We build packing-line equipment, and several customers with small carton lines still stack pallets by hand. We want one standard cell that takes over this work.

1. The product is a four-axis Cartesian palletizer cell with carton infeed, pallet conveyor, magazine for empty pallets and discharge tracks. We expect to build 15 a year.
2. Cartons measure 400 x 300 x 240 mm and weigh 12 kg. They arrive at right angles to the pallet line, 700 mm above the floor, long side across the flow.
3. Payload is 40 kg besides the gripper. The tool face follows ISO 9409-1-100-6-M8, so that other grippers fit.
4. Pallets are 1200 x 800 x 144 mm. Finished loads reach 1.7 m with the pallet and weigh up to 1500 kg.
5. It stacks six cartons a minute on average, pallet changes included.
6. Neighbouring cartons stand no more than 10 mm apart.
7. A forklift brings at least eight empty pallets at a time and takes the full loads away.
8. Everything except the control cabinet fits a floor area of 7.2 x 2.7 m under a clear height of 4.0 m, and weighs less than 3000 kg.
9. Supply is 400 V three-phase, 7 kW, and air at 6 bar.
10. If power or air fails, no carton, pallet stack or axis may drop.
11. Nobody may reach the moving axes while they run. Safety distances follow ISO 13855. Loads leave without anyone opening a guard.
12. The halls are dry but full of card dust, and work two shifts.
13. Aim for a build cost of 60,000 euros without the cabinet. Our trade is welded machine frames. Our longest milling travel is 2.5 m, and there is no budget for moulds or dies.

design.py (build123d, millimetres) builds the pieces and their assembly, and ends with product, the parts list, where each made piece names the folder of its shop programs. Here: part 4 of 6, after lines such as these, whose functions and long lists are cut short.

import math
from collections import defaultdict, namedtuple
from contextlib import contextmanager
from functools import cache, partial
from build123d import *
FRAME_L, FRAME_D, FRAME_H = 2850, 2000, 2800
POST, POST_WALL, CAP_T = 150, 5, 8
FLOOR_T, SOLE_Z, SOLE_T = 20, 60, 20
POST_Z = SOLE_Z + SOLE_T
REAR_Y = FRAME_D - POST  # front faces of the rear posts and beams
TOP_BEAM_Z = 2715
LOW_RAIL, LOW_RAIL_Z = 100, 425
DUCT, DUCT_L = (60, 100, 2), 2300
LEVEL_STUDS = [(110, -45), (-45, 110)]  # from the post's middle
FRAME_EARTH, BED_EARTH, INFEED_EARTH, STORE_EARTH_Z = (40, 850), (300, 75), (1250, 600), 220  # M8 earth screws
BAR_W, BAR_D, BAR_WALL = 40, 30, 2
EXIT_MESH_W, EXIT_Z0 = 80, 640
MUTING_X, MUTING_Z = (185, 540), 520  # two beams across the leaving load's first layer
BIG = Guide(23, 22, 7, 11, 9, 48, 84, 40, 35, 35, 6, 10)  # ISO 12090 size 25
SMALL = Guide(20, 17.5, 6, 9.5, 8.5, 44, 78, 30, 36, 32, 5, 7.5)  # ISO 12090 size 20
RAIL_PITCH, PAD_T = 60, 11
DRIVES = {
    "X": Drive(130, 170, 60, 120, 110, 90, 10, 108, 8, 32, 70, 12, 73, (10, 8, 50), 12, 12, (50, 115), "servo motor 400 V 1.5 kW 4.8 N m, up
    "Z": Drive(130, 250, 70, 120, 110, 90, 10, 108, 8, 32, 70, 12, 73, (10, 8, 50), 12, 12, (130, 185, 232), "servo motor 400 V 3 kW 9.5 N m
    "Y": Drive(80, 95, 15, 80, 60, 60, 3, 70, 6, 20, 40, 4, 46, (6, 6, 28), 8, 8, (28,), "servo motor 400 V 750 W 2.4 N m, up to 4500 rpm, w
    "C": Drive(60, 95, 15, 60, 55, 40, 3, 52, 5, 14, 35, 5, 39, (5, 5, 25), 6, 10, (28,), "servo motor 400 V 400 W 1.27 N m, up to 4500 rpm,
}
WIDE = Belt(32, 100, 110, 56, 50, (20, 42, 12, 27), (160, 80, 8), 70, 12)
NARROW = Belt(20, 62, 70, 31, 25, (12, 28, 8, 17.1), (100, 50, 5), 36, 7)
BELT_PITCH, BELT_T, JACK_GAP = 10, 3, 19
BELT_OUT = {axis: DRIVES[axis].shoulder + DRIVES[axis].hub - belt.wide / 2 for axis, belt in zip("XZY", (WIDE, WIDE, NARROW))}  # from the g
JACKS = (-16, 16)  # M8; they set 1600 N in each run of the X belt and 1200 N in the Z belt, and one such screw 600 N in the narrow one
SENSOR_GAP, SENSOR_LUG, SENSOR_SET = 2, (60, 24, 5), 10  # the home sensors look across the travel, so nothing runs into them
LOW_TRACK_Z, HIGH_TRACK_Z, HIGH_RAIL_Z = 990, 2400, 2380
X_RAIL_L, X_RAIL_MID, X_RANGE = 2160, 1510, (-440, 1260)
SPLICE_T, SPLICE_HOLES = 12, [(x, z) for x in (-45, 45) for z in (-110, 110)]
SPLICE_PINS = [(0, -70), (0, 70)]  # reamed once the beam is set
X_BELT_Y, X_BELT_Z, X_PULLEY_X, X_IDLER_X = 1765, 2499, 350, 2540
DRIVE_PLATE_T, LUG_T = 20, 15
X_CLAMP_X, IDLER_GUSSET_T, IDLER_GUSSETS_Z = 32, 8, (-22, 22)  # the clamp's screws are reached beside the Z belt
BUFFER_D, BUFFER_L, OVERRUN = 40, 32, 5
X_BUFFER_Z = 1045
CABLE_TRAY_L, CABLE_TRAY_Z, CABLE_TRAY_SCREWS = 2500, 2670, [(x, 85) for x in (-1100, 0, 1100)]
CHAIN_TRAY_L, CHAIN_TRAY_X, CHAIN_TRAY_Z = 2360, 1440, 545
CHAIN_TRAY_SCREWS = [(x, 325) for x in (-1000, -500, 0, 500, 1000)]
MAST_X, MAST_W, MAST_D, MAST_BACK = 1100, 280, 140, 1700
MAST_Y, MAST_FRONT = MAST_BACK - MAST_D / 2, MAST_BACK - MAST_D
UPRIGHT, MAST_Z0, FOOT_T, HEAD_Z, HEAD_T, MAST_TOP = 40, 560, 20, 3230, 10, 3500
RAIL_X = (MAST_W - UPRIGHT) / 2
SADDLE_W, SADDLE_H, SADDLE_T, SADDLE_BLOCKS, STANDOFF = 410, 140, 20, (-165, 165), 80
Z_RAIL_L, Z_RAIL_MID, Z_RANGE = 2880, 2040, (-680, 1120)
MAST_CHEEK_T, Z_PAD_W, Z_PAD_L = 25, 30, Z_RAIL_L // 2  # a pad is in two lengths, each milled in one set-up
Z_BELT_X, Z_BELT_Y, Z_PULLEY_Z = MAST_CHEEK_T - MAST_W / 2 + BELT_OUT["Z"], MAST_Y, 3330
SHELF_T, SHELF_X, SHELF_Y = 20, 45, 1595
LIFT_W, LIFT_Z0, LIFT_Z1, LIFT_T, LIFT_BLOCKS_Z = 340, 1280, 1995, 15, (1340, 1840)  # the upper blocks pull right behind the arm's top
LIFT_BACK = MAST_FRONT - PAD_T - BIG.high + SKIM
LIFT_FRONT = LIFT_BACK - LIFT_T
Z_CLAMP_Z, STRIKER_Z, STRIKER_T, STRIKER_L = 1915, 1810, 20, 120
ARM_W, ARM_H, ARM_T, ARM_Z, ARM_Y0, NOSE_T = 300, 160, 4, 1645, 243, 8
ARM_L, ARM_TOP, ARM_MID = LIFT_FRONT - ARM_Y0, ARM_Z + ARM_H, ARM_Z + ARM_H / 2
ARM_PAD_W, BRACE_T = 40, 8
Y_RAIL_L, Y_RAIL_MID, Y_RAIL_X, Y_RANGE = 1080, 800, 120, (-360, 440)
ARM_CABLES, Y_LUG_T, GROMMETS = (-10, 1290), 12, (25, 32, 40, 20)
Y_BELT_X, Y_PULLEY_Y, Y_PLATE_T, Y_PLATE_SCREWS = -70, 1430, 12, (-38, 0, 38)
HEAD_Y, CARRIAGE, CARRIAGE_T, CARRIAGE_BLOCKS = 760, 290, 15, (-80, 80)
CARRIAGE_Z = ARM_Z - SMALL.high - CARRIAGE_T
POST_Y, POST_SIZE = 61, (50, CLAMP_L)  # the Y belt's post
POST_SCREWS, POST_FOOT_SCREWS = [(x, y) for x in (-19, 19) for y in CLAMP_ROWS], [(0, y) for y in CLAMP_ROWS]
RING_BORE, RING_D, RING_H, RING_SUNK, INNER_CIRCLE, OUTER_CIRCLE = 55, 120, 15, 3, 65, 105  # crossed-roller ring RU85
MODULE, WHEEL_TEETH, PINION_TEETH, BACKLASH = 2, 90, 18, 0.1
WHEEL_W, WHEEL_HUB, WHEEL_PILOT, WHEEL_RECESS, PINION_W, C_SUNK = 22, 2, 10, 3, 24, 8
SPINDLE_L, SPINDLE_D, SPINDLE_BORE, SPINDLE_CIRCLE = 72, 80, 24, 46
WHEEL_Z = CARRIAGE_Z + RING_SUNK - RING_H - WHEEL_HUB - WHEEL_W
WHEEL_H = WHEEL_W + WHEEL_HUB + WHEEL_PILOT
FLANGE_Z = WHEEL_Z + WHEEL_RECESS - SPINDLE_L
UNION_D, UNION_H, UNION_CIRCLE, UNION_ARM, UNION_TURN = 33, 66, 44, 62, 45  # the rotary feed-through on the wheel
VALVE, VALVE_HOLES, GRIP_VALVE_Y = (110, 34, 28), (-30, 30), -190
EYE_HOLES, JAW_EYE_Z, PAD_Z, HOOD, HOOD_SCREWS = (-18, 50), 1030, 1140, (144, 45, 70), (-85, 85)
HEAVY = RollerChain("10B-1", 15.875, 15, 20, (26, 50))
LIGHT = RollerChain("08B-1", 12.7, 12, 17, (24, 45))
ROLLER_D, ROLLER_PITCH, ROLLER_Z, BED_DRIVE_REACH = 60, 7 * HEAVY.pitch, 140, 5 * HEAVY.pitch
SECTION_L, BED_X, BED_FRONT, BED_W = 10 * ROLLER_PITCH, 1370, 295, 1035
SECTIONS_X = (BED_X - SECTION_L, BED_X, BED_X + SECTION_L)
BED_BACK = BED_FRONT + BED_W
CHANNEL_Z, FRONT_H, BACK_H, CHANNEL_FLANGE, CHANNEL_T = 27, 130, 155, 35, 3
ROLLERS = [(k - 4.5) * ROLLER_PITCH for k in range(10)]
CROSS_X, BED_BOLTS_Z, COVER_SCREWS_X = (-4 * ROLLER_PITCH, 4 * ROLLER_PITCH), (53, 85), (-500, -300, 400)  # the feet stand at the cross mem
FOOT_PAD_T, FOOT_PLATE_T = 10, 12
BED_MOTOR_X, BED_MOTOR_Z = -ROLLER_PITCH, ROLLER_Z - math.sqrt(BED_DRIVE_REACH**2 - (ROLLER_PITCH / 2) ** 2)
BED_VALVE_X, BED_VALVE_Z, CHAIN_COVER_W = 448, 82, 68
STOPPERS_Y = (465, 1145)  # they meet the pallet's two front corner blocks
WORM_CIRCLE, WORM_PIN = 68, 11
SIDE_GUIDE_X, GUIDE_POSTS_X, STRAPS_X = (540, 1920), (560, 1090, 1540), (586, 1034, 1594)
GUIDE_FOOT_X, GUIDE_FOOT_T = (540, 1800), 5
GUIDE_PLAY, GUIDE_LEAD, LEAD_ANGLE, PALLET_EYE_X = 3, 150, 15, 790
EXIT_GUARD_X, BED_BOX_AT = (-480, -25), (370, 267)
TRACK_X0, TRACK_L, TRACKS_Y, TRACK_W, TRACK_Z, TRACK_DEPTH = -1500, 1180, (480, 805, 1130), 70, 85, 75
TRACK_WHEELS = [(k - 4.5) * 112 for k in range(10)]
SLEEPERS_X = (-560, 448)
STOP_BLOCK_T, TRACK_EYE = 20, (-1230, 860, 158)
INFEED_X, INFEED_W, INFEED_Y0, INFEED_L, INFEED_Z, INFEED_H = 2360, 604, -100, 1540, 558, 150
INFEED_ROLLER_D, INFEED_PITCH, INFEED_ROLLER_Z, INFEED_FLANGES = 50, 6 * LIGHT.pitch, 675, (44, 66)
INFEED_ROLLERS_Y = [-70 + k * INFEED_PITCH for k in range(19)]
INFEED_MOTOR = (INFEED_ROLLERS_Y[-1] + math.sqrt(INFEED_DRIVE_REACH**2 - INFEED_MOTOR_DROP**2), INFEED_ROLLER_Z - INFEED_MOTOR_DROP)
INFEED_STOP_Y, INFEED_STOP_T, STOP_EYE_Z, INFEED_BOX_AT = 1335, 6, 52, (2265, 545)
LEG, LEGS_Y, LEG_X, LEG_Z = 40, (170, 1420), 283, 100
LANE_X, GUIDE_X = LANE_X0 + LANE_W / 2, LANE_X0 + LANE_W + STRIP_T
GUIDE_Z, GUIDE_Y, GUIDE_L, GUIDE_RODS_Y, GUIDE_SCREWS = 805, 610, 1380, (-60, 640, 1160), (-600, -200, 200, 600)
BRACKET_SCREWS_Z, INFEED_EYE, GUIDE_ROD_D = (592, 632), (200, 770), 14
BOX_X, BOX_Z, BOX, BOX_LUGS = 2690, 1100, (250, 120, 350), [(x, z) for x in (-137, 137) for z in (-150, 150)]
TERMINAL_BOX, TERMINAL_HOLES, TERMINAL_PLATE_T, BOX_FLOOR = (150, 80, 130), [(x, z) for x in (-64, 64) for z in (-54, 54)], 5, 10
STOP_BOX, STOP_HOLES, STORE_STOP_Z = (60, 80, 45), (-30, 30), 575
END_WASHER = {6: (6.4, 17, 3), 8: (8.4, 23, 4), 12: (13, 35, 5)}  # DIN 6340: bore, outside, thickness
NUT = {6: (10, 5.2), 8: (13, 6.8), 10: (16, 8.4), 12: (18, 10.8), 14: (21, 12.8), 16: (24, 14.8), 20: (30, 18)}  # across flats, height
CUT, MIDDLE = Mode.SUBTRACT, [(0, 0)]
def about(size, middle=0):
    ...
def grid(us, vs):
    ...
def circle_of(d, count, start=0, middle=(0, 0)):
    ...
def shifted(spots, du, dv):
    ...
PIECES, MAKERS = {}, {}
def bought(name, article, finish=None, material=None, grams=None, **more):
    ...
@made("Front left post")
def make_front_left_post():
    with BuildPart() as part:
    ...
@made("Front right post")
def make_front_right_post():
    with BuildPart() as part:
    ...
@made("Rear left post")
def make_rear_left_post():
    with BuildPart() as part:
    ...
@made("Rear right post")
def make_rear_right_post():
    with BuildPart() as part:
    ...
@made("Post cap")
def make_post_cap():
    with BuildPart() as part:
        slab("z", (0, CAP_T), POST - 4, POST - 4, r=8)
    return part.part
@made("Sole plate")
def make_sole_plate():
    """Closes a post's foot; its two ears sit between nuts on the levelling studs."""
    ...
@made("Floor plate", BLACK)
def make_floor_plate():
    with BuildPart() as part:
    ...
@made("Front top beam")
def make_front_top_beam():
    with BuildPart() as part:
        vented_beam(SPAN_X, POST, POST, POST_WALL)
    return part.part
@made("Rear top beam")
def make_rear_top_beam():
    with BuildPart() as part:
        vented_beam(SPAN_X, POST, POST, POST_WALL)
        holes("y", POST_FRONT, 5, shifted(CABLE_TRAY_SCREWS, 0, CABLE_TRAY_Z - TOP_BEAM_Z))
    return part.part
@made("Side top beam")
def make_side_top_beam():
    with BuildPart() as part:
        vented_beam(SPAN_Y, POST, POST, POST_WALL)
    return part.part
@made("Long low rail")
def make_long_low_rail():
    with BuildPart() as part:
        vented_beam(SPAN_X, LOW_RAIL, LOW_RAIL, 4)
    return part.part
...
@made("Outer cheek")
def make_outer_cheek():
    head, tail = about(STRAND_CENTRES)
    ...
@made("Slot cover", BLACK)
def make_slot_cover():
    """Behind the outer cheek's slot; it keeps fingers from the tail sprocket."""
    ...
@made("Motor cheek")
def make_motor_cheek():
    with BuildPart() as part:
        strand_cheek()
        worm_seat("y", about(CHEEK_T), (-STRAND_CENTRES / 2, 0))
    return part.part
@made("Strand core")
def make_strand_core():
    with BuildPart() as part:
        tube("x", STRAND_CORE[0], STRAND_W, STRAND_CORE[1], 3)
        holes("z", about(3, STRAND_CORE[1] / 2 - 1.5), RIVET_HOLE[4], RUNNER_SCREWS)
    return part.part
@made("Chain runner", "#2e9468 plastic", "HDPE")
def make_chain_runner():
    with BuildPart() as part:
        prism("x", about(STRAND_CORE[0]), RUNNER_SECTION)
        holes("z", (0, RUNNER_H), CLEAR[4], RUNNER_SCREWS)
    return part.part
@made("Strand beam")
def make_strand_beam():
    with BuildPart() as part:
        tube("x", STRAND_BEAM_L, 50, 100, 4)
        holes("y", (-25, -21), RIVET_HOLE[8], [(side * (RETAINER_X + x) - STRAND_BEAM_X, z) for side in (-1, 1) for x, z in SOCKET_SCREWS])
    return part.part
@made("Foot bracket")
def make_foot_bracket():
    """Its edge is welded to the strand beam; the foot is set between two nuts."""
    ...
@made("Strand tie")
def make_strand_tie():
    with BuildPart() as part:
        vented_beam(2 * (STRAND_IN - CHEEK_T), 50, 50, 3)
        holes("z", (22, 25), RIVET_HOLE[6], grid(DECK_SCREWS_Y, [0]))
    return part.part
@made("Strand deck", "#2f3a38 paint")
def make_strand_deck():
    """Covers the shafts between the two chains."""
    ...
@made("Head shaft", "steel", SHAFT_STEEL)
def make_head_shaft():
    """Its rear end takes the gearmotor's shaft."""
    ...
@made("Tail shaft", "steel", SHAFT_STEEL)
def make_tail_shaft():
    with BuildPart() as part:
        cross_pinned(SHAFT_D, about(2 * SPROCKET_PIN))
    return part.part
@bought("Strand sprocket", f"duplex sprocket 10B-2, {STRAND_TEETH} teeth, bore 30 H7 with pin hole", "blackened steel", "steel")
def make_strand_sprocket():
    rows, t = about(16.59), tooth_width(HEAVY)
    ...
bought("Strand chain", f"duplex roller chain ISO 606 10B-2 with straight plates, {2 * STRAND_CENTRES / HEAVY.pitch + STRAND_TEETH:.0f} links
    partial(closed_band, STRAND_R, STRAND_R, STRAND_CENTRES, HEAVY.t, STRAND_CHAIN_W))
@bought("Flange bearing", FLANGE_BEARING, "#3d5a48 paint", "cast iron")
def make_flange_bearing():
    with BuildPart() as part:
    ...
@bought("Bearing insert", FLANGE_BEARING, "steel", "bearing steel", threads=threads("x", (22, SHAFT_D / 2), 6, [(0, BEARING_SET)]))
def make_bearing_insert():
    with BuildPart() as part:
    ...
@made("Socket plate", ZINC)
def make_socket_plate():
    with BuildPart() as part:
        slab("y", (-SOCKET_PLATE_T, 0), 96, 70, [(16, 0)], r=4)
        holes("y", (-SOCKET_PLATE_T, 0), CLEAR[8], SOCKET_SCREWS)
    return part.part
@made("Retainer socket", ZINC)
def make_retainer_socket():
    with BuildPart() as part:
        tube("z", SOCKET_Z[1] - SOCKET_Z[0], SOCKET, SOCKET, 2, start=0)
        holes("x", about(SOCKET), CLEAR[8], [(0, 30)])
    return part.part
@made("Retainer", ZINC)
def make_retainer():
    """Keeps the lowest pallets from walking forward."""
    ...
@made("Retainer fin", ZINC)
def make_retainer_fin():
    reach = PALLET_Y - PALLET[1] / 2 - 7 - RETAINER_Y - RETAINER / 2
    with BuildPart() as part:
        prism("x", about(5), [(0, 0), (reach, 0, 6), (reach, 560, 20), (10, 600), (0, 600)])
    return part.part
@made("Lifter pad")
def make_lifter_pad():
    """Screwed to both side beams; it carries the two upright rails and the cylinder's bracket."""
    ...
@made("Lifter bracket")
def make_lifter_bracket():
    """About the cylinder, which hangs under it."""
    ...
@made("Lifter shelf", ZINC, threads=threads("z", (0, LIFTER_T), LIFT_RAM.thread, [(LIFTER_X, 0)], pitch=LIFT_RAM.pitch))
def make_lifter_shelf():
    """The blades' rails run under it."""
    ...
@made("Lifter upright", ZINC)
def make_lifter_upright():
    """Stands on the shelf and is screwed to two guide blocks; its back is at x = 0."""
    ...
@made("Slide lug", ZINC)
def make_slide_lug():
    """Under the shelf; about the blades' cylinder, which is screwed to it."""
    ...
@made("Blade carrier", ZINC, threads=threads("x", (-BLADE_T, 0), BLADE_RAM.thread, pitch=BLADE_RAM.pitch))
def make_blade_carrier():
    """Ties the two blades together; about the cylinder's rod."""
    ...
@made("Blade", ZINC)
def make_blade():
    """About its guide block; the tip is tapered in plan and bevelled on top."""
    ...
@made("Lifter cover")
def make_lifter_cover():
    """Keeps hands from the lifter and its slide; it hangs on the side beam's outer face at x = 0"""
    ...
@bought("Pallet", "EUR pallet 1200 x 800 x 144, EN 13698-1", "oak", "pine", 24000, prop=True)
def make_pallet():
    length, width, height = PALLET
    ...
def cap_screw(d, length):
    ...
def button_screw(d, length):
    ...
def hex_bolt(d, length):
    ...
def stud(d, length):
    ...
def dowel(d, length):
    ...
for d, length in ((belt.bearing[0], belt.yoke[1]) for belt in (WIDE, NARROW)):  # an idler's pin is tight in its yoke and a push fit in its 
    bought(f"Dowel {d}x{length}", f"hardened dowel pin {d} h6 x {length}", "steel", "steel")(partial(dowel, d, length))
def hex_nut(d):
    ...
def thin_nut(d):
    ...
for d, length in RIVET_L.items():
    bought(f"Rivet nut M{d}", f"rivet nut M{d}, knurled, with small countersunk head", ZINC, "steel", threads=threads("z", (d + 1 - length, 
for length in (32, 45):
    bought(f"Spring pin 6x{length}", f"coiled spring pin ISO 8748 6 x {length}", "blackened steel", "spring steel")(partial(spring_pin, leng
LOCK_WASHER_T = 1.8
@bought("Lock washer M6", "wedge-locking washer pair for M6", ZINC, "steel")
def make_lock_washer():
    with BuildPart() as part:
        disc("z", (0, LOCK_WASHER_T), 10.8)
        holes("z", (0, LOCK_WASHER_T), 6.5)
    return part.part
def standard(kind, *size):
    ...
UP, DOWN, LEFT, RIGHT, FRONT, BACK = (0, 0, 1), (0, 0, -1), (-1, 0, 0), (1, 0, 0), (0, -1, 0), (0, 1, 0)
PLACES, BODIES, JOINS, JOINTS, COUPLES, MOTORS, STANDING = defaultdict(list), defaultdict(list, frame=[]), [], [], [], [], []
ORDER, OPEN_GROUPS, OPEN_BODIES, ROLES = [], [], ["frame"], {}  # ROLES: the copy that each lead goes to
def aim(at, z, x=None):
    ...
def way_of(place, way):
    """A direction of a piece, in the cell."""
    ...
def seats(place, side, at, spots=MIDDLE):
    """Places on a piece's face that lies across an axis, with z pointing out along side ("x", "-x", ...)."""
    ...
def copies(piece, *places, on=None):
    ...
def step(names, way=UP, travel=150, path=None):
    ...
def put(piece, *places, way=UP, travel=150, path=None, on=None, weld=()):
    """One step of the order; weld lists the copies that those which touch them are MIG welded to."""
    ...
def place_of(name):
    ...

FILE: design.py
@cache
def room_of(name):
    box = MAKERS[name.rpartition("-")[0]]().bounding_box(optimal=False)
    corners = [(place_of(name) * Pos(x, y, z)).position for x in (box.min.X, box.max.X) for y in (box.min.Y, box.max.Y) for z in (box.min.Z, box.max.Z)]
    return [(min(values), max(values)) for values in zip(*corners)]


def join(names, others, how):
    touch = lambda a, b: all(p[0] <= q[1] + 0.1 and q[0] <= p[1] + 0.1 for p, q in zip(room_of(a), room_of(b)))
    JOINS.extend([a, b, how] for a in names for b in others if touch(a, b))


def fasten(kind, size, places, on=None, travel=None):
    """Standard parts, each along its own axis."""
    size = size if isinstance(size, tuple) else (size,)
    return put(standard(kind, *size), *places, way=way_of(places[0], UP), travel=travel or size[-1] + 12, on=on)


def set_nuts(d, heads, grip, hosts):
    """Rivet nuts for the screws whose heads will sit at these places, on something grip thick."""
    join(put(f"Rivet nut M{d}", *[head * Pos(0, 0, -grip) for head in heads], way=way_of(heads[0], UP), travel=25), hosts, "crimp")


def all_of(*pieces):
    return [f"{piece}-{k + 1}" for piece in pieces for k in range(len(PLACES[piece]))]


@contextmanager
def group(name, way=UP, travel=300, path=None):
    """What is put inside is built aside first."""
    OPEN_GROUPS.append(steps := [])
    yield
    OPEN_GROUPS.pop()
    (OPEN_GROUPS[-1] if OPEN_GROUPS else ORDER).append({"group": name, "steps": steps})
    step([f"@{name}"], way, travel, path)


@contextmanager
def body(name):
    OPEN_BODIES.append(name)
    yield
    OPEN_BODIES.pop()


def hinge(name, place, **more):
    """The body of that name turns about the place's z axis, on the body that is open."""
    JOINTS.append({"name": name, "type": "hinge", "on": OPEN_BODIES[-1], "moves": name, "at": list(place.position), "axis": way_of(place, UP), **more})


def slide(name, on, moves, at, axis, travel, **more):
    JOINTS.append({"name": name, "type": "slide", "on": on, "moves": moves, "at": list(at), "axis": list(axis), "range": list(travel), **more})


def powered(joint, by, rated, peak, speed, **more):
    MOTORS.append({"joint": joint, "by": by, "rated": rated, "peak": peak, "speed": speed, **more})


def loop_between(piece, first, second):
    """A belt or chain on two wheels, each given by a place in the loop's plane."""
    return put(piece, aim(first.position, way_of(first, UP), second.position - first.position), way="threaded")[0]


def fit_rail(piece, guide, length, place, screw):
    put(piece, place, way=way_of(place, UP), travel=60)
    fasten(cap_screw, (guide.screw, screw), seats(place, "z", guide.h - guide.sunk, rail_holes(length)))


def fit_blocks(guide, rail, length, spots, end, on, away=(0, 0, 60)):
    """They are brought to one end of the rail and run on, the farthest first."""
    for spot in sorted(spots, key=lambda s: s * end):
        run = length / 2 - end * spot + guide.block_l / 2 + 3
        put(BLOCKS[guide], rail * Pos(spot, 0, 0), on=on, path=[way_of(rail, (end * run, 0, 0)), way_of(rail, away)])


def screw_to_blocks(length, places):
    put("Lock washer M6", *places, way=way_of(places[0], UP), travel=20)
    fasten(cap_screw, (6, length), [place * Pos(0, 0, LOCK_WASHER_T) for place in places])


def fit_sensor(place):
    """A home sensor between two nuts on its lug."""
    put("Home sensor", place, way=way_of(place, DOWN), travel=60)
    fasten(thin_nut, 12, seats(place, "z", -SENSOR_SET), travel=14)
    fasten(thin_nut, 12, seats(place, "-z", -SENSOR_SET - SENSOR_LUG[2]), travel=45)


def fit_grommet(d, into, *places):
    join(put(f"Grommet {d}", *places, way=way_of(places[0], UP), travel=20), [into], "press")


def fit_earth(place, into):
    """An earth screw of its own; the rivet nut's knurl cuts through the paint."""
    set_nuts(8, [place], 0, [into])
    put("Earth lug", place, way=way_of(place, UP), travel=20)
    fasten(hex_bolt, (8, 20), seats(place, "z", 1.5))


def fit_gearmotor(axis, place, plate, screw, wheel, wheel_z, travel=130):
    """A servo gearmotor behind its plate, with the keyed wheel on its shaft."""
    d, shaft, out = DRIVES[axis], place, way_of(place, UP)
    rotor, output = f"{axis} rotor", f"{axis} shaft"
    unit = [name for part in ("servo", "adapter", "gearbox") for name in copies(f"{axis} {part}", place)]
    step(unit + copies(rotor, place, on=rotor) + copies(f"{axis} gearbox shaft", shaft, on=output), way_of(place, DOWN), travel)
    fasten(hex_bolt if axis in BELT_OUT else cap_screw, (d.screw, screw), seats(place, "z", plate, drive_holes(axis)))  # low heads under a pulley's flange
    with body(output):
        put(f"{axis} key", shaft, path=[way_of(shaft, (d.key[1], 0, 0)), way_of(shaft, (0, 0, d.shaft_l + 10))])
        name, = put(wheel, shaft * Pos(0, 0, wheel_z), way=out, travel=d.hub + 5)
        put(f"End washer M{d.end_screw}", shaft * Pos(0, 0, d.shoulder + d.hub), way=out, travel=20)
        fasten(cap_screw, (d.end_screw, {12: 40, 8: 25, 6: 20}[d.end_screw]), seats(shaft, "z", d.shoulder + d.hub + END_WASHER[d.end_screw][2]))
    hinge(output, place * Pos(0, 0, d.shoulder))
    hinge(rotor, place * Pos(0, 0, motor_span(axis)[1]))
    COUPLES.append({"follows": rotor, "drive": output, "ratio": d.ratio, "between": [f"{rotor}-1", f"{axis} gearbox shaft-1"], "unit": True})
    return name


def fit_idler(axis, size, belt, place, lug, jack, way, path=None):
    """An idler on two ball bearings in its yoke, drawn tight by jack screws with lock nuts; the belt leaves along the place's x."""
    joint, width, (inner, outer) = f"{axis} idler", belt.bearing[2], spacer_lengths(belt)
    side = lambda s: way_of(place, (0, 0, s))
    with group(f"{axis} tensioner", way, 130, path):
        yoke = put(f"{size} yoke", place * Pos(-belt.offset, 0, 0))
        with group(joint, way_of(place, BACK), 130):
            wheel = put(f"{size} idler", place, on=joint)
            bush = put(f"{size} inner spacer", place, way=side(1), travel=60)
            for s in (1, -1):
                seat = place * Pos(0, 0, s * (belt.wide - width) / 2 - width / 2)
                pair = step(copies(f"{size} inner ring", seat) + copies(f"{size} outer ring", seat, on=joint), side(s), 30)
                join(pair[1:], wheel, "press")
        put(f"{size} outer spacer", *[place * Pos(0, 0, s * (belt.wide + outer) / 2) for s in (1, -1)], way=way_of(place, BACK), travel=60)
        pin = put(f"Dowel {belt.bearing[0]}x{belt.yoke[1]}", place * Pos(0, 0, -belt.yoke[1] / 2), way=side(1), travel=100)
        join(pin, yoke, "press")
    spots, face = grid(JACKS, [0]) if belt is WIDE else MIDDLE, -yoke_back(belt) - JACK_GAP
    put(standard(hex_nut, jack[0]), *seats(place, "x", face, spots), way=way, travel=80)
    if belt is NARROW:  # its yoke's wall is thinner than the screw
        put(standard(hex_nut, jack[0]), *seats(place, "x", belt.yoke[2] - yoke_back(belt)), way=way, travel=80)
    fasten(hex_bolt, jack, seats(place, "-x", face - lug, spots))
    hinge(joint, place)
    return wheel[0]


def fit_belt(axis, belt, pulley, idler, clamp, sense):
    """The clamped run carries the axis; sense is the way the pulley turns while the axis goes forward."""
    name = loop_between(f"{axis} belt", place_of(pulley), place_of(idler))
    COUPLES.append({"follows": f"{axis} shaft", "drive": axis, "ratio": sense * 360 / (belt.teeth * BELT_PITCH), "between": [pulley, clamp], "belt": name})
    COUPLES.append({"follows": f"{axis} idler", "drive": f"{axis} shaft", "between": [idler, pulley], "belt": name})


def fit_chain(axis, thicknesses, moving_body):
    place = chain_place(axis)
    step(copies(f"{axis} cable chain", place) + copies(f"{axis} chain end", place, on=moving_body), "threaded")
    for moving, t in zip((False, True), thicknesses):
        face, inside = chain_floor(axis, moving)
        out = math.copysign(1, face - inside)
        fasten(cap_screw, (6, 10 if t < 5 else 12), seats(place, "z" if out > 0 else "-z", face + out * t, chain_screws(axis, moving)), on=moving_body if moving else None)


def fit_feet(piece, d, spots, under):
    """Levelling feet in tapped plates whose underside is at that height, each with a lock nut."""
    for x, y in spots:
        with group(f"{piece} {len(PLACES[piece]) + 1}", DOWN, 120):
            STANDING.extend(put(piece, Pos(x, y, 0)))
            put(standard(hex_nut, d), Pos(x, y, under - NUT[d][1]), travel=100)


def fit_plug(into, place, w, h, wall):
    name = f"Tube plug {w}x{h}"
    bought(name, f"ribbed plug for tube {w} x {h} x {wall}", "#dfe4e1 plastic", "LDPE")(partial(tube_plug, w, h, wall))
    join(put(name, place, way=way_of(place, UP), travel=40), [into], "press")


def fit_photocell(role, place, piece="Photocell", screw=16, thin=None, travel=40):
    """thin lists what it goes on, if that needs rivet nuts."""
    heads = seats(place, "z", 8, grid(EYE_HOLES, [0]))
    if thin:
        set_nuts(5, heads, 8, thin)
    ROLES[role], = put(piece, place, way=way_of(place, UP), travel=travel)
    fasten(cap_screw, (5, screw), heads, travel=travel)


def fit_terminals(role, plate):
    ROLES[role], = put("Terminal box", plate, way=FRONT, travel=60)
    fasten(cap_screw, (5, 16), seats(plate, "-y", -BOX_FLOOR, TERMINAL_HOLES), travel=100)


def fit_stop(role, place, thin=None):
    """An emergency stop button in its box; the place's y points up or down."""
    heads = seats(place, "z", BOX_FLOOR, grid([0], STOP_HOLES))
    if thin:
        set_nuts(5, heads, BOX_FLOOR, thin)
    ROLES[role], = put("Stop box", place, way=way_of(place, UP), travel=60)
    fasten(cap_screw, (5, 25 if thin else 16), heads, travel=70)
    put("Stop button", place * Pos(0, 0, STOP_BOX[2]), way=way_of(place, UP), travel=30)


def fit_valve(place, thin=None):
    heads = seats(place, "z", VALVE[2], grid(VALVE_HOLES, [0]))
    if thin:
        set_nuts(4, heads, VALVE[2], thin)
    put("Air valve", place, way=way_of(place, UP), travel=40)
    fasten(cap_screw, (4, 40 if thin else 35), heads)


def fit_worm(joint, place, wall, turn=0, kind="Worm"):
    """A conveyor's gearmotor on the outside of a wall of that thickness."""
    unit = step(copies(f"{kind} gearmotor", place) + copies(f"{kind} output", place * Rot(0, 0, turn), on=joint), way_of(place, DOWN), 60)
    fasten(cap_screw, (6, 16), seats(place, "z", wall, circle_of(WORM_CIRCLE, 4, 45)), travel=130)
    hinge(joint, place)
    *_, rpm, torque = WORMS[kind]
    powered(joint, unit, torque, 2 * torque, 6 * rpm)
    ROLES[joint] = unit[0]
    return unit[1]


def fit_ram(case, piston, place, on, way, travel=60):
    return step(copies(case, place, on=on[0]) + copies(piston, place, on=on[1]), way, travel)


def fit_pin(place, length, into, on):
    """A cross pin along the place's y axis."""
    join(put(f"Spring pin 6x{length}", place * aim((0, -length / 2, 0), BACK), way=way_of(place, BACK), travel=length + 10, on=on), into, "press")


def fit_drive_sprocket(piece, joint, place, turn=0):
    shaft, seat = fit_worm(joint, place, CHANNEL_T, turn), place * Pos(0, 0, CHANNEL_T) * Rot(0, 0, turn)
    sprocket = put(piece, seat, way=way_of(place, UP), travel=60, on=joint)
    fit_pin(seat * Pos(0, 0, WORM_PIN), 32, sprocket + [shaft], joint)
    return sprocket[0]


def fit_rollers(kind, places, length, path):
    names = []
    for place in places:
        joint = f"{kind.lower()} roller {len(PLACES[kind + ' roller']) + 1}"
        names += step(copies(f"{kind} roller", place, on=joint) + copies(f"{kind} axle", place), path=path(place))[:1]
        hinge(joint, place * Pos(0, 0, length / 2))
    for side, at in (("-z", -CHANNEL_T), ("z", length + CHANNEL_T)):
        fasten(hex_bolt, (8, 16), [seats(place, side, at)[0] for place in places])
    return names


def chain_up(chain, wheels, pieces):
    """Loops from wheel to wheel in alternate lanes, starting at the driving sprocket; pieces yields each loop's name and lane."""
    joint = lambda name: next(b for b, members in BODIES.items() if name in members)
    for driver, follower, (piece, lane) in zip(wheels, wheels[1:], pieces):
        loop = loop_between(piece, *[place_of(w) * Pos(0, 0, chain.lanes[lane % 2]) for w in (driver, follower)])
        COUPLES.append({"follows": joint(follower), "drive": joint(driver), "between": [follower, driver], "belt": loop})


def build_frame():
    corners = grid((POST / 2, FRAME_L - POST / 2), (POST / 2, FRAME_D - POST / 2))
    inward = [Pos(x, y, 0) * Rot(0, 0, turn) for (x, y), turn in zip(corners, (0, -90, 90, 180))]
    flips = [Rot(0, 0, 0), Rot(180, 0, 0), Rot(0, 180, 0), Rot(0, 0, 180)]
    STANDING.extend(put("Floor plate", *[Pos(x, y, FLOOR_T / 2) * flip for (x, y), flip in zip(corners, flips)]))
    studs = lambda z: [place for corner in inward for place in seats(corner, "z", z, LEVEL_STUDS)]
    fasten(stud, (20, 120), studs(122))
    put(standard(hex_nut, 20), *studs(FLOOR_T), travel=170)
    put(standard(hex_nut, 20), *studs(SOLE_Z - NUT[20][1]), travel=150)
    middle = FRAME_L / 2
    with group("frame weldment", UP, 400):
        posts = [put(f"{name} post", Pos(x, y, POST_Z))[0] for name, (x, y) in zip(("Front left", "Rear left", "Front right", "Rear right"), corners)]
        put("Sole plate", *[Pos(0, 0, SOLE_Z) * corner for corner in inward], way=DOWN, weld=posts)
        put("Post cap", *[Pos(x, y, FRAME_H - CAP_T) for x, y in corners], weld=posts)
        front = put("Front top beam", Pos(middle, POST / 2, TOP_BEAM_Z), travel=250, weld=posts)
        put("Rear top beam", Pos(middle, FRAME_D - POST / 2, TOP_BEAM_Z), travel=250, weld=posts)
        sides = put("Side top beam", *[Pos(x, FRAME_D / 2, TOP_BEAM_Z) * Rot(0, 0, 90) for x in (POST / 2, FRAME_L - POST / 2)], travel=250, weld=posts)
        sill = put("Long low rail", Pos(middle, LOW_RAIL / 2, LOW_RAIL_Z), way=FRONT, weld=posts)
        rail = put("Long low rail", Pos(middle, REAR_Y + LOW_RAIL / 2, LOW_RAIL_Z), way=BACK, travel=200, weld=posts)
        side = put("Side low rail", Pos(FRAME_L - LOW_RAIL / 2, FRAME_D / 2, LOW_RAIL_Z) * Rot(0, 0, 90), way=RIGHT, weld=posts)
        duct = put("Floor duct", Pos(middle - 15, REAR_Y + 45, LOW_RAIL_Z - LOW_RAIL), way=DOWN, weld=rail)
        put("Front skirt", Pos(0, 0, 0), way=FRONT, weld=sill + posts)
        put("Rear skirt", Pos(0, REAR_Y + 45 + DUCT[0] / 2, 0), way=BACK, weld=duct + posts)
        put("Right skirt", Pos(FRAME_L, 0, 0), way=RIGHT, weld=side + posts)
        under = TOP_BEAM_Z - POST / 2
        put("Corner gusset", Pos(POST, 20, under), Pos(FRAME_L - POST, 20, under) * Rot(0, 0, 180), way=FRONT, weld=posts + front)
        lug = Pos(X_IDLER_X + yoke_back(WIDE) + JACK_GAP, X_BELT_Y, X_BELT_Z)
        with group("high track", BACK, 350):
            beam = put("High track beam", Pos(middle, FRAME_D - POST / 2, HIGH_TRACK_Z))
            put("X rail pad", x_rail(HIGH_RAIL_Z), way=FRONT, weld=beam)
            put("X drive plate", Pos(X_PULLEY_X, X_BELT_Y, X_GEARBOX_Z), way=FRONT, weld=beam)
            ear = put("X idler lug", lug, way=FRONT, weld=beam)
        join(beam, posts, "weld")
        put("Idler gusset", *[lug * Pos(LUG_T, REAR_Y - X_BELT_Y, z) for z in IDLER_GUSSETS_Z], way=FRONT, weld=ear + posts)
        muting = lambda y: [Pos(x, y, MUTING_Z) * Rot(0, 0, -90) for x in MUTING_X]
        put("Eye post", *muting(REAR_Y - 5), weld=rail)
        put("Eye post", *muting(LOW_RAIL), weld=sill)
        stubs = put("Box stub", *[Pos(FRAME_L - 36, FRAME_D + 20, BOX_Z + z) * Rot(0, 0, 90) for z in (-110, 110)], way=BACK, weld=posts)
        put("Box plate", Pos(BOX_X, FRAME_D + 40, BOX_Z), way=BACK, weld=stubs)
        stile = put("Exit stile", Pos(POST - BAR_D / 2 - 10, POST + EXIT_MESH_W + BAR_W / 2, EXIT_Z0) * Rot(0, 0, 90), way=RIGHT, weld=sides)
        put("Exit mesh", Pos(POST - 24, POST, EXIT_Z0) * Rot(0, 0, 90), way=RIGHT, weld=stile + posts)
    for place in studs(POST_Z):
        # Those behind the front skirt come down inside the frame and forward under the rail
        inside = [[0, 0, 110], [0, 270, 0], [0, 0, 2800]] if place.position.Y < LOW_RAIL else None
        put(standard(hex_nut, 20), place, travel=110, path=inside)
    fit_earth(aim((FRAME_L - POST / 2 + FRAME_EARTH[0], FRAME_D, FRAME_EARTH[1]), BACK, LEFT), "Rear right post-1")
    for k, x in enumerate(MUTING_X):
        fit_photocell(f"muting {k}", aim((x, REAR_Y, MUTING_Z), BACK, RIGHT), "Safety beam")
        fit_photocell("reflector", aim((x, LOW_RAIL + 5, MUTING_Z), BACK, RIGHT), "Reflector", travel=200)


X_GEARBOX_Z = X_BELT_Z - BELT_OUT["X"]


def x_rail(z):
    return aim((X_RAIL_MID, REAR_Y - PAD_T, z), FRONT, RIGHT)


def build_x_track():
    ends = [MAST_X + travel + side * (SADDLE_W / 2 + OVERRUN + BUFFER_L + LUG_T / 2) for travel, side in zip(X_RANGE, (-1, 1))]
    lugs = [Pos(x, SADDLE_Y, X_BUFFER_Z) for x in ends]
    splices = [Pos(x, REAR_Y - SPLICE_T / 2, LOW_TRACK_Z) * Rot(0, 0, turn) for x, turn in ((POST / 2, 0), (FRAME_L - POST / 2, 180))]
    sensor = aim((ends[0] + LUG_T / 2 + SENSOR_LUG[0], SADDLE_Y, LOW_TRACK_Z + SADDLE_H / 2 + SENSOR_GAP), DOWN, LEFT)  # sees the saddle's top edge
    bolts = [seats(Pos(x, REAR_Y, LOW_TRACK_Z), "-y", -SPLICE_T, SPLICE_HOLES) for x in (POST / 2, FRAME_L - POST / 2)]
    for heads, post in zip(bolts, all_of("Rear left post", "Rear right post")):
        set_nuts(10, heads, SPLICE_T, [post])
    with group("low track", FRONT, 300):
        beam = put("Low track beam", Pos(FRAME_L / 2, FRAME_D - POST / 2, LOW_TRACK_Z))
        plates = put("Splice plate", *splices, way=FRONT, weld=beam)
        put("X rail pad", x_rail(LOW_TRACK_Z), way=FRONT, weld=beam)
        stops = put("X buffer lug", *lugs, way=FRONT, weld=beam)
        put("Track sensor lug", sensor * Pos(0, 0, -SENSOR_SET), way=FRONT, weld=stops)
    for heads in bolts:
        fasten(hex_bolt, (10, 30), heads)
    pins = [seat for splice in splices for seat in seats(Pos(splice.position), "-y", 20 - SPLICE_T / 2, SPLICE_PINS)]
    join(put(standard(dowel, 8, 20), *pins, way=FRONT, travel=40), plates + all_of("Rear left post", "Rear right post"), "press")
    for z in (LOW_TRACK_Z, HIGH_RAIL_Z):
        fit_rail("X rail", BIG, X_RAIL_L, x_rail(z), 20)
        fit_blocks(BIG, x_rail(z), X_RAIL_L, [MAST_X + x - X_RAIL_MID for x in SADDLE_BLOCKS], 1, "mast", (0, -100, 0))
    put("Buffer", *seats(lugs[0], "x", LUG_T / 2), way=RIGHT, travel=30)
    put("Buffer", *seats(lugs[1], "-x", -LUG_T / 2), way=LEFT, travel=30)
    fit_sensor(sensor)
    tray = Pos(CHAIN_TRAY_X, REAR_Y, CHAIN_TRAY_Z)
    set_nuts(8, heads := seats(tray, "-y", -3, CHAIN_TRAY_SCREWS), 3, beam)
    put("Chain tray", tray, way=FRONT)
    fasten(button_screw, (8, 20), heads)
    tray = Pos(FRAME_L / 2, REAR_Y, CABLE_TRAY_Z)
    put("Cable tray", tray, way=FRONT)
    fasten(button_screw, (5, 10), seats(tray, "-y", -1.5, CABLE_TRAY_SCREWS))
    pulley = fit_gearmotor("X", Pos(X_PULLEY_X, X_BELT_Y, X_GEARBOX_Z), DRIVE_PLATE_T, 35, "Wide pulley", BELT_OUT["X"])
    return pulley, fit_idler("X", "Wide", WIDE, aim((X_IDLER_X, X_BELT_Y, X_BELT_Z), UP, LEFT), LUG_T, (8, 45), FRONT)


STOPS = ("pallet stop", "rear pallet stop")


def build_pallet_conveyor():
    with group("pallet conveyor", LEFT, 3600):
        for k, x in enumerate(SECTIONS_X):
            front, back = Pos(x, BED_FRONT, CHANNEL_Z), Pos(x, BED_BACK, CHANNEL_Z)
            with group(f"conveyor section {k + 1}", UP, 300):
                sides = put("Front channel", front) + put("Back channel" if k else "Drive channel", back)
                members = put("Cross member", *[Pos(x + s, BED_FRONT + BED_W / 2, CROSS_Z) * Rot(0, 0, 90) for s in CROSS_X], way=DOWN, weld=sides)
                pads = [side * Pos(s, -FLANGE_MID, 0) for side in (front, back * Rot(0, 0, 180)) for s in CROSS_X]
                put("Foot pad", *pads, way=DOWN, weld=sides + members)
                for end in (-1, 1):
                    at = Pos(end * (SECTION_L - BED_END_T) / 2, 0, 0)
                    put("Channel end", front * at * Rot(0, 0, 180), back * at, way=(end, 0, 0), travel=30, weld=sides)
                if straps := [Pos(s, BED_FRONT - CHANNEL_FLANGE, CHANNEL_Z) for s in STRAPS_X if abs(s - x) < SECTION_L / 2]:
                    put("Channel strap", *straps, way=FRONT, weld=sides)
                if not k:
                    put("Terminal plate", terminals := Pos(BED_BOX_AT[0], BED_BACK + CHANNEL_FLANGE, BED_BOX_AT[1]), way=BACK, weld=sides)
        splits = [Pos(x - SECTION_L / 2, 0, CHANNEL_Z) for x in SECTIONS_X[1:]]
        for y in (BED_FRONT - FLANGE_MID, BED_BACK + FLANGE_MID):
            fasten(hex_bolt, (8, 25), [seat for split in splits for seat in seats(split, "x", BED_END_T, grid([y], BED_BOLTS_Z))])
            fasten(hex_nut, 8, [seat for split in splits for seat in seats(split, "-x", -BED_END_T, grid([y], BED_BOLTS_Z))])
            spots = grid([x + s for x in SECTIONS_X for s in CROSS_X], [y])
            STANDING.extend(put("Low foot", *[Pos(*spot, 0) for spot in spots], way=DOWN, travel=60))
            put(standard(hex_nut, 10), *[Pos(*spot, CHANNEL_Z + CHANNEL_T) for spot in spots], travel=26)
        for joint, y in zip(STOPS, STOPPERS_Y):
            stopper = Pos(SECTIONS_X[0] + CROSS_X[1], y, CROSS_Z + LEG / 2) * Rot(0, 0, 90)
            set_nuts(8, heads := seats(stopper, "z", STOPPER_H, grid(STOPPER_HOLES, [0])), STOPPER_H, all_of("Cross member"))
            unit = fit_ram("Stopper body", "Stopper rod", stopper, ("frame", joint), UP, 150)
            fasten(cap_screw, (8, 100), heads)
            slide(joint, "frame", joint, stopper.position, UP, (0, STOPPER_STROKE))
            powered(joint, unit, 480, 480, 200)
        fit_valve(aim((SECTIONS_X[0] + BED_VALVE_X, BED_FRONT - CHANNEL_T, CHANNEL_Z + BED_VALVE_Z), FRONT, RIGHT), all_of("Front channel"))
        fit_earth(aim((SECTIONS_X[2] + BED_EARTH[0], BED_BACK + CHANNEL_T, CHANNEL_Z + BED_EARTH[1]), BACK, DOWN), "Back channel-2")
        motor_x = SECTIONS_X[0] + BED_MOTOR_X
        rollers = fit_rollers("Pallet", [aim((x + s, BED_BACK, ROLLER_Z), FRONT, RIGHT) for x in SECTIONS_X for s in ROLLERS], BED_W, lambda place: [[0, 0, 100]])
        sprocket = fit_drive_sprocket("Drive sprocket", "pallet conveyor", aim((motor_x, BED_BACK + CHANNEL_T, BED_MOTOR_Z), FRONT, RIGHT))
        before = sum(place_of(name).position.X < motor_x for name in rollers)
        for lane, row in enumerate((rollers[before:], rollers[before - 1::-1])):
            chain_up(HEAVY, [sprocket] + row, [("Pallet roller chain" if k else "Pallet drive chain", lane + k) for k in range(len(row))])
        covers = [Pos(x, BED_BACK, CHANNEL_Z + BACK_H) for x in SECTIONS_X]
        heads = [seat for cover in covers for seat in seats(cover, "z", 2, grid(COVER_SCREWS_X, [FLANGE_MID]))]
        set_nuts(6, heads, 2, all_of("Drive channel", "Back channel"))
        put("Chain cover", *covers)
        fasten(button_screw, (6, 16), [head for head in heads if not GUIDE_FOOT_X[0] < head.position.X < GUIDE_FOOT_X[1]])
        fit_terminals("bed terminals", terminals)
        for side, post, web, face, z in ((-1, "Guide post", BED_FRONT, GUIDE_FACE, CHANNEL_Z + FRONT_H), (1, "Rear guide post", BED_BACK, REAR_GUIDE_FACE, COVER_TOP)):
            foot = Pos(0, web + side * FLANGE_MID, z)
            heads = seats(foot, "z", GUIDE_FOOT_T, GUIDE_FOOT_SCREWS)
            if side < 0:
                set_nuts(6, heads, GUIDE_FOOT_T, all_of("Front channel"))
            with group(f"pallet guide {side}"):
                posts = put(post, *[Pos(x, web, z) for x in GUIDE_POSTS_X], weld=put("Guide foot", foot))
                bar = Pos(sum(SIDE_GUIDE_X) / 2, face + side * GUIDE_BAR[0] / 2, PALLET_GUIDE_Z) * Rot(90 * (side + 1), 0, 0)
                put("Pallet guide", bar, way=(0, -side, 0), weld=posts)
            fasten(cap_screw, (6, 20 if side < 0 else 25), heads)
        fit_photocell("pallet", aim((PALLET_EYE_X, GUIDE_FACE - GUIDE_BAR[0], PALLET_GUIDE_Z), FRONT, RIGHT), screw=14)
    guard = Pos(SECTIONS_X[0], BED_FRONT - FLANGE_MID, CHANNEL_Z + FRONT_H)
    set_nuts(6, heads := seats(guard, "z", 2, grid(COVER_SCREWS_X[:2], [0])), 2, all_of("Front channel"))
    put("Exit guard", guard)
    fasten(button_screw, (6, 16), heads)


def build_discharge():
    middle = TRACK_X0 + TRACK_L / 2
    tracks = [Pos(middle, y, TRACK_Z) for y in TRACKS_Y]
    with group("discharge", UP, 400):
        names = put("Wheel track", *tracks)
        put("Sleeper", *[Pos(middle + x, TRACKS_Y[1], TRACK_Z) for x in SLEEPERS_X], way=DOWN, weld=names)
        blocks = put("Stop block", *[Pos(TRACK_X0, y, TRACK_Z) for y in TRACKS_Y], weld=names)
        put("Track stop", *[Pos(TRACK_X0, y, TRACK_Z + TRACK_DEPTH) for y in TRACKS_Y], weld=names + blocks)
        put("Eye post", aim(TRACK_EYE, FRONT, UP), weld=names)
        axles = lambda side, at: [seat for track in tracks for seat in seats(track, side, at, grid(TRACK_WHEELS, [WHEEL_Z_IN_TRACK]))]
        put("Track wheel", *axles("y", 0))
        fasten(hex_bolt, (8, 80), axles("-y", -TRACK_W / 2))
        fasten(hex_nut, 8, axles("y", TRACK_W / 2))
        fit_feet("Small foot", 12, grid([middle + x for x in SLEEPERS_X], TRACKS_Y), TRACK_Z - 12)
        fit_photocell("discharge", aim(Vector(TRACK_EYE) - Vector(0, 0, 5), DOWN, LEFT))


def build_infeed():
    left, right = about(INFEED_W + 2 * CHANNEL_T, INFEED_X)
    legs_at = grid(about(2 * LEG_X, INFEED_X), LEGS_Y)
    with group("infeed", path=[[0, 0, 600], [-300, 0, 0], [0, -1700, 0]]):
        sides = put("Left infeed channel", Pos(left, INFEED_MID, INFEED_Z)) + put("Right infeed channel", Pos(right, INFEED_MID, INFEED_Z))
        legs = put("Infeed leg", *[Pos(x, y, (LEG_Z + INFEED_Z) / 2) * Rot(0, 90, 0) * Rot(90, 0, 0) for x, y in legs_at], way=DOWN, weld=sides)
        ties = put("Leg tie", *[Pos(INFEED_X, y, z) for y in LEGS_Y for z in (305, INFEED_Z - 40)], way=FRONT, travel=80, weld=legs)
        put("Foot plate", *[Pos(x, y, LEG_Z) for x, y in legs_at], way=DOWN, weld=legs)
        put("Carton stop", Pos(INFEED_X, INFEED_STOP_Y, INFEED_Z + INFEED_H), weld=sides)
        put("Eye post", Pos(left, *INFEED_EYE), way=LEFT, weld=sides)
        put("Terminal plate", terminals := Pos(INFEED_BOX_AT[0], LEGS_Y[0] - LEG / 2 - TERMINAL_PLATE_T, INFEED_BOX_AT[1]), way=FRONT, weld=ties)
        fit_terminals("infeed terminals", terminals)
        fit_feet("Small foot", 12, legs_at, LEG_Z - FOOT_PLATE_T)
        fit_earth(aim((right, *INFEED_EARTH), RIGHT, BACK), sides[1])
        sprocket = fit_drive_sprocket("Infeed sprocket", "infeed", aim((right, *INFEED_MOTOR), LEFT, FRONT), 90)
        rollers = fit_rollers("Infeed", [aim((right - CHANNEL_T, y, INFEED_ROLLER_Z), LEFT, FRONT) for y in INFEED_ROLLERS_Y[::-1]], INFEED_W, lambda place: [[0, INFEED_Y0 - 60 - place.position.Y, 0]])
        chain_up(LIGHT, [sprocket] + rollers, [("Infeed roller chain" if k else "Infeed drive chain", k) for k in range(len(rollers))])
        fit_photocell("entry", aim((left - 5, *INFEED_EYE), LEFT, BACK))
        fit_photocell("carton", aim((LANE_X, INFEED_STOP_Y + INFEED_STOP_T, INFEED_Z + INFEED_H + STOP_EYE_Z), BACK, RIGHT), screw=14)
        brackets = [Pos(right, y, GUIDE_Z) for y in GUIDE_RODS_Y]
        put("Guide bracket", *brackets, way=RIGHT)
        spots = [(0, z - GUIDE_Z) for z in BRACKET_SCREWS_Z]
        fasten(cap_screw, (8, 25), [seat for b in brackets for seat in seats(b, "x", 12, spots)])
        for bracket in brackets:
            fasten(hex_nut, 8, seats(bracket, "-x", -CHANNEL_T, spots), travel=60)
        guard = Pos(right, INFEED_Y0, INFEED_Z)
        set_nuts(5, heads := seats(guard, "-z", -2, CHAIN_GUARD_SCREWS), 2, sides)
        put("Chain guard", guard, way=FRONT, travel=60)
        fasten(button_screw, (5, 16), heads)
        guide = Pos(GUIDE_X, GUIDE_Y, GUIDE_Z)
        with group("carton guide", LEFT, 330):
            bar = put("Guide bar", guide)
            put("Guide rod", *[Pos(GUIDE_X + 6, y, GUIDE_Z) for y in GUIDE_RODS_Y], way=RIGHT, weld=bar)
            put("Guide strip", guide, way=LEFT)
            fasten(cap_screw, (5, 20), seats(guide, "x", 6, grid(GUIDE_SCREWS, [0])))
        put("Star knob", *[b * Pos(BRACKET_OUT, 0, GUIDE_ROD_D / 2) for b in brackets], travel=50)


def z_rail(side):
    return aim((MAST_X + side * RAIL_X, MAST_FRONT - PAD_T, Z_RAIL_MID), FRONT, UP)


Z_SHELVES_Z = (STRIKER_Z + Z_RANGE[0] - OVERRUN - BUFFER_L - SHELF_T / 2, STRIKER_Z + STRIKER_T + Z_RANGE[1] + OVERRUN + BUFFER_L + SHELF_T / 2)


def build_mast():
    left = MAST_X - MAST_W / 2
    saddles = [Pos(MAST_X, SADDLE_Y, z) for z in (LOW_TRACK_Z, HIGH_RAIL_Z)]
    shelves = [Pos(MAST_X + SHELF_X, SHELF_Y, z) for z in Z_SHELVES_Z]
    sensor = aim((MAST_X + RAIL_X - UPRIGHT / 2 - SENSOR_LUG[0], LIFT_BACK + STRIKER_L + SENSOR_GAP, STRIKER_Z + Z_RANGE[0] + STRIKER_T), FRONT, RIGHT)  # sees the striker's end
    with group("mast", path=[[0, -300, 0], [0, 0, 2400]]):
        foot = put("Mast foot", Pos(MAST_X, MAST_Y, MAST_Z0))
        uprights = put("Mast upright", *[Pos(MAST_X + s * RAIL_X, MAST_Y, MAST_Z0 + FOOT_T) for s in (-1, 1)], weld=foot)
        head = put("Mast head plate", Pos(MAST_X, MAST_Y, HEAD_Z), weld=uprights)
        cheeks = put("Drive cheek", Pos(left, Z_BELT_Y, Z_PULLEY_Z), weld=head) + put("Plain cheek", Pos(left + MAST_W - MAST_CHEEK_T, Z_BELT_Y, Z_PULLEY_Z), weld=head)
        put("Z drive seat", seat := Pos(left + MAST_CHEEK_T, Z_BELT_Y, Z_PULLEY_Z), weld=head + cheeks)
        put("Mast crown", Pos(MAST_X, MAST_Y, MAST_TOP - UPRIGHT / 2), weld=cheeks)
        for z in about(Z_PAD_L):
            put("Z rail pad", *[z_rail(side) * Pos(z, 0, 0) for side in (-1, 1)], way=FRONT, weld=uprights + cheeks)
        standoffs = put("Mast standoff", *[Pos(0, -(STANDOFF + SADDLE_T) / 2, 0) * s for s in saddles], way=BACK, weld=uprights)
        put("Saddle", *saddles, way=BACK, weld=standoffs)
        put("X belt tie", Pos(MAST_X, MAST_BACK, X_BELT_Z), way=BACK, weld=uprights)
        put("X chain shelf", Pos(MAST_X, MAST_BACK, chain_seat("X", True).position.Z), way=BACK, weld=uprights)
        put("Z chain anchor", Pos(chain_seat("Z", False).position), way=BACK, travel=30, weld=uprights)
        put("Buffer shelf", *shelves, way=LEFT, travel=40, weld=uprights)
        put("Sensor lug", sensor * Pos(0, 0, -SENSOR_SET), way=LEFT, travel=40, weld=uprights)
        for side in (-1, 1):
            fit_rail("Z rail", BIG, Z_RAIL_L, z_rail(side), 20)
            fit_blocks(BIG, z_rail(side), Z_RAIL_L, [z - Z_RAIL_MID for z in LIFT_BLOCKS_Z], 1, "lift")
        put("Buffer", *seats(shelves[0], "z", SHELF_T / 2), travel=30)
        put("Buffer", *seats(shelves[1], "-z", -SHELF_T / 2), way=DOWN, travel=30)
        fit_sensor(sensor)
        fit_grommet(GROMMETS[1], cheeks[0], *seats(place_of(cheeks[0]), "-x", 0, [CHEEK_CABLE]))
        pulley = fit_gearmotor("Z", aim(seat.position, RIGHT, UP), DRIVE_PLATE_T, 35, "Wide pulley", BELT_OUT["Z"])
        idler = fit_idler("Z", "Wide", WIDE, aim((MAST_X + Z_BELT_X, Z_BELT_Y, Z_IDLER_Z), RIGHT, UP), FOOT_T, (8, 50), FRONT)
    screw_to_blocks(30, [seat for s in saddles for x in SADDLE_BLOCKS for seat in seats(s, "-y", -SADDLE_T / 2, shifted(block_holes(BIG), x, 0))])
    return pulley, idler


def y_rail(side):
    return aim((MAST_X + side * Y_RAIL_X, Y_RAIL_MID, ARM_Z), DOWN, BACK)

def build_arm():
    plate, arm = Pos(MAST_X, LIFT_BACK, ARM_MID), Pos(MAST_X, LIFT_FRONT, ARM_Z)
    ends = [HEAD_Y + POST_Y + travel + side * (POST_SIZE[1] / 2 + OVERRUN + SMALL_BUFFER[1] + Y_LUG_T / 2) for travel, side in zip(Y_RANGE, (-1, 1))]
    lugs = [Pos(MAST_X + Y_BELT_X, y, Y_BUFFER_Z) for y in ends]
    sensor = aim((MAST_X + Y_BELT_X + POST_SIZE[0] / 2 + SENSOR_GAP, ends[1] + Y_LUG_T / 2 - SENSOR_LUG[0], Y_BUFFER_Z), LEFT, BACK)  # sees the belt post's flank
    with group("arm", path=[[0, -73, 0], [0, 0, 2400]]):
        back = put("Lift plate", plate)
        beam = put("Arm", arm, way=FRONT, weld=back)
        stops = put("Y buffer lug", *lugs, way=DOWN, weld=beam)
        put("Sensor lug", sensor * Pos(0, 0, -SENSOR_SET), way=DOWN, weld=stops)
        put("Y rail pad", *[aim((MAST_X + s * ARM_PAD_X, Y_RAIL_MID, ARM_Z), DOWN, (0, -s, 0)) for s in (-1, 1)], way=DOWN, weld=beam)
        put("Arm nose", Pos(MAST_X, ARM_Y0, ARM_Z), way=FRONT, weld=beam)
        put("Arm brace", *[arm * Pos(s * (ARM_W + BRACE_T) / 2, 0, 0) for s in (-1, 1)], way=DOWN, travel=500, weld=beam + back)
        put("Lift striker", Pos(MAST_X + SHELF_X, LIFT_BACK, STRIKER_Z), way=BACK, weld=back)
        hanger = Pos(MAST_X + Y_PLATE_X, Y_PULLEY_Y, ARM_MID)
        with group("Y drive", path=[[0, 0, -12], [0, 300, 0]]):
            put("Y drive plate", hanger)
            pulley = fit_gearmotor("Y", aim(hanger.position, LEFT, FRONT), Y_PLATE_T, 20, "Narrow pulley", BELT_OUT["Y"])
        fasten(cap_screw, (6, 16), seats(hanger, "z", ARM_H / 2, grid([-Y_PLATE_T / 2], Y_PLATE_SCREWS)))
        idler = fit_idler("Y", "Narrow", NARROW, aim((MAST_X + Y_BELT_X, Y_IDLER_Y, ARM_MID), LEFT, BACK), NOSE_T, (8, 40), DOWN, [[0, 8, 0], [70, 0, 0], [0, 0, -130]])
        put("Small buffer", *seats(lugs[0], "y", Y_LUG_T / 2, [Y_BUFFER]), way=BACK, travel=30)
        put("Small buffer", *seats(lugs[1], "-y", -Y_LUG_T / 2, [Y_BUFFER]), way=FRONT, travel=30)
        fit_sensor(sensor)
        for side in (-1, 1):
            fit_rail("Y rail", SMALL, Y_RAIL_L, y_rail(side), 16)
            fit_blocks(SMALL, y_rail(side), Y_RAIL_L, [HEAD_Y + y - Y_RAIL_MID for y in CARRIAGE_BLOCKS], -1, "head")
        shelf = Pos(MAST_X + SHELF_FOOT_X, SHELF_SCREWS_Y[1], ARM_TOP)
        set_nuts(6, heads := seats(shelf, "z", 3, [(0, y - SHELF_SCREWS_Y[1]) for y in SHELF_SCREWS_Y]), 3, beam)
        fit_grommet(GROMMETS[1], beam[0], Pos(MAST_X + ARM_CABLES[0], ARM_CABLES[1], ARM_TOP))
        put("Z chain plate", Pos(chain_seat("Z", True).position - Vector(0, 4, 0)), way=BACK)
        fasten(cap_screw, (6, 16), seats(Pos(MAST_X, LIFT_BACK, 0), "y", 4, CHAIN_PLATE_SCREWS))
    screw_to_blocks(25, [seat for x, z in grid((-RAIL_X, RAIL_X), LIFT_BLOCKS_Z) for seat in seats(plate, "-y", -LIFT_T, shifted(block_holes(BIG), x, z - ARM_MID))])
    put("Y chain shelf", shelf)
    fasten(cap_screw, (6, 16), heads)
    return pulley, idler


def build_head():
    carriage = Pos(MAST_X, HEAD_Y, CARRIAGE_Z)
    ring, spindle = carriage * Pos(0, 0, RING_SUNK - RING_H), Pos(MAST_X, HEAD_Y, FLANGE_Z)
    with group("head", DOWN, 300):
        fit_grommet(GROMMETS[2], put("Head carriage", carriage)[0], carriage * Pos(*HEAD_CABLES, CARRIAGE_T))
        step(copies("Slewing outer ring", ring) + copies("Slewing inner ring", ring, on="gripper"), DOWN, 40)
        fasten(cap_screw, (5, 16), seats(ring, "-z", 5.4, circle_of(OUTER_CIRCLE, 8, 22.5)))
        put("Y belt post", post := carriage * Pos(Y_BELT_X, POST_Y, CARRIAGE_T))
        fasten(cap_screw, (6, 30), seats(post, "-z", -CARRIAGE_T, POST_FOOT_SCREWS))
        drive = aim(carriage.position + Vector(*PINION_AT, CARRIAGE_T - C_SUNK), DOWN, BACK)
        pinion = fit_gearmotor("C", drive, CARRIAGE_T - C_SUNK, 16, "Turning pinion", DRIVES["C"].shoulder, travel=80)
        with body("gripper"):
            wheel, = put("Turning wheel", hub := Pos(MAST_X, HEAD_Y, WHEEL_Z), way=DOWN, travel=60)
            fasten(cap_screw, (5, 25), seats(hub, "-z", WHEEL_SEAT, RING_SCREWS))
            with group("spindle", DOWN, 80):
                shaft = put("Spindle", spindle)
                join(put(standard(dowel, 6, 20), spindle * Pos(*SPINDLE_PIN, SPINDLE_L - 11), travel=30), shaft, "press")
                fit_grommet(GROMMETS[3], shaft[0], *seats(spindle, "-y", -SPINDLE_D / 2, [(0, SPINDLE_WINDOW)]))
            fasten(cap_screw, (8, 70), seats(spindle, "-z", SPINDLE_SEAT, SPINDLE_SCREWS), travel=100)
        union = hub * Pos(0, 0, WHEEL_H)
        step(copies("Feed-through rotor", union, on="gripper") + copies("Feed-through stator", union * Rot(0, 0, UNION_TURN)), UP, 40)
        fasten(cap_screw, (4, 12), seats(union, "z", UNION_FOOT, circle_of(UNION_CIRCLE, 4)), on="gripper", travel=90)
        fasten(cap_screw, (5, 12), seats(carriage, "z", CARRIAGE_T + 2, UNION_SCREW))
        put("Y chain tray", carriage, way=DOWN, travel=10)
        fasten(cap_screw, (6, 16), seats(carriage, "-z", -4, TRAY_SCREWS))
    fasten(cap_screw, (5, 20), seats(carriage, "-z", 0, carriage_block_holes()))
    JOINTS.append({"name": "C", "type": "hinge", "on": "head", "moves": "gripper", "at": list(ring.position), "axis": list(UP), "range": [-180, 180]})
    COUPLES.append({"follows": "C shaft", "drive": "C", "ratio": WHEEL_TEETH / PINION_TEETH, "between": [pinion, wheel]})
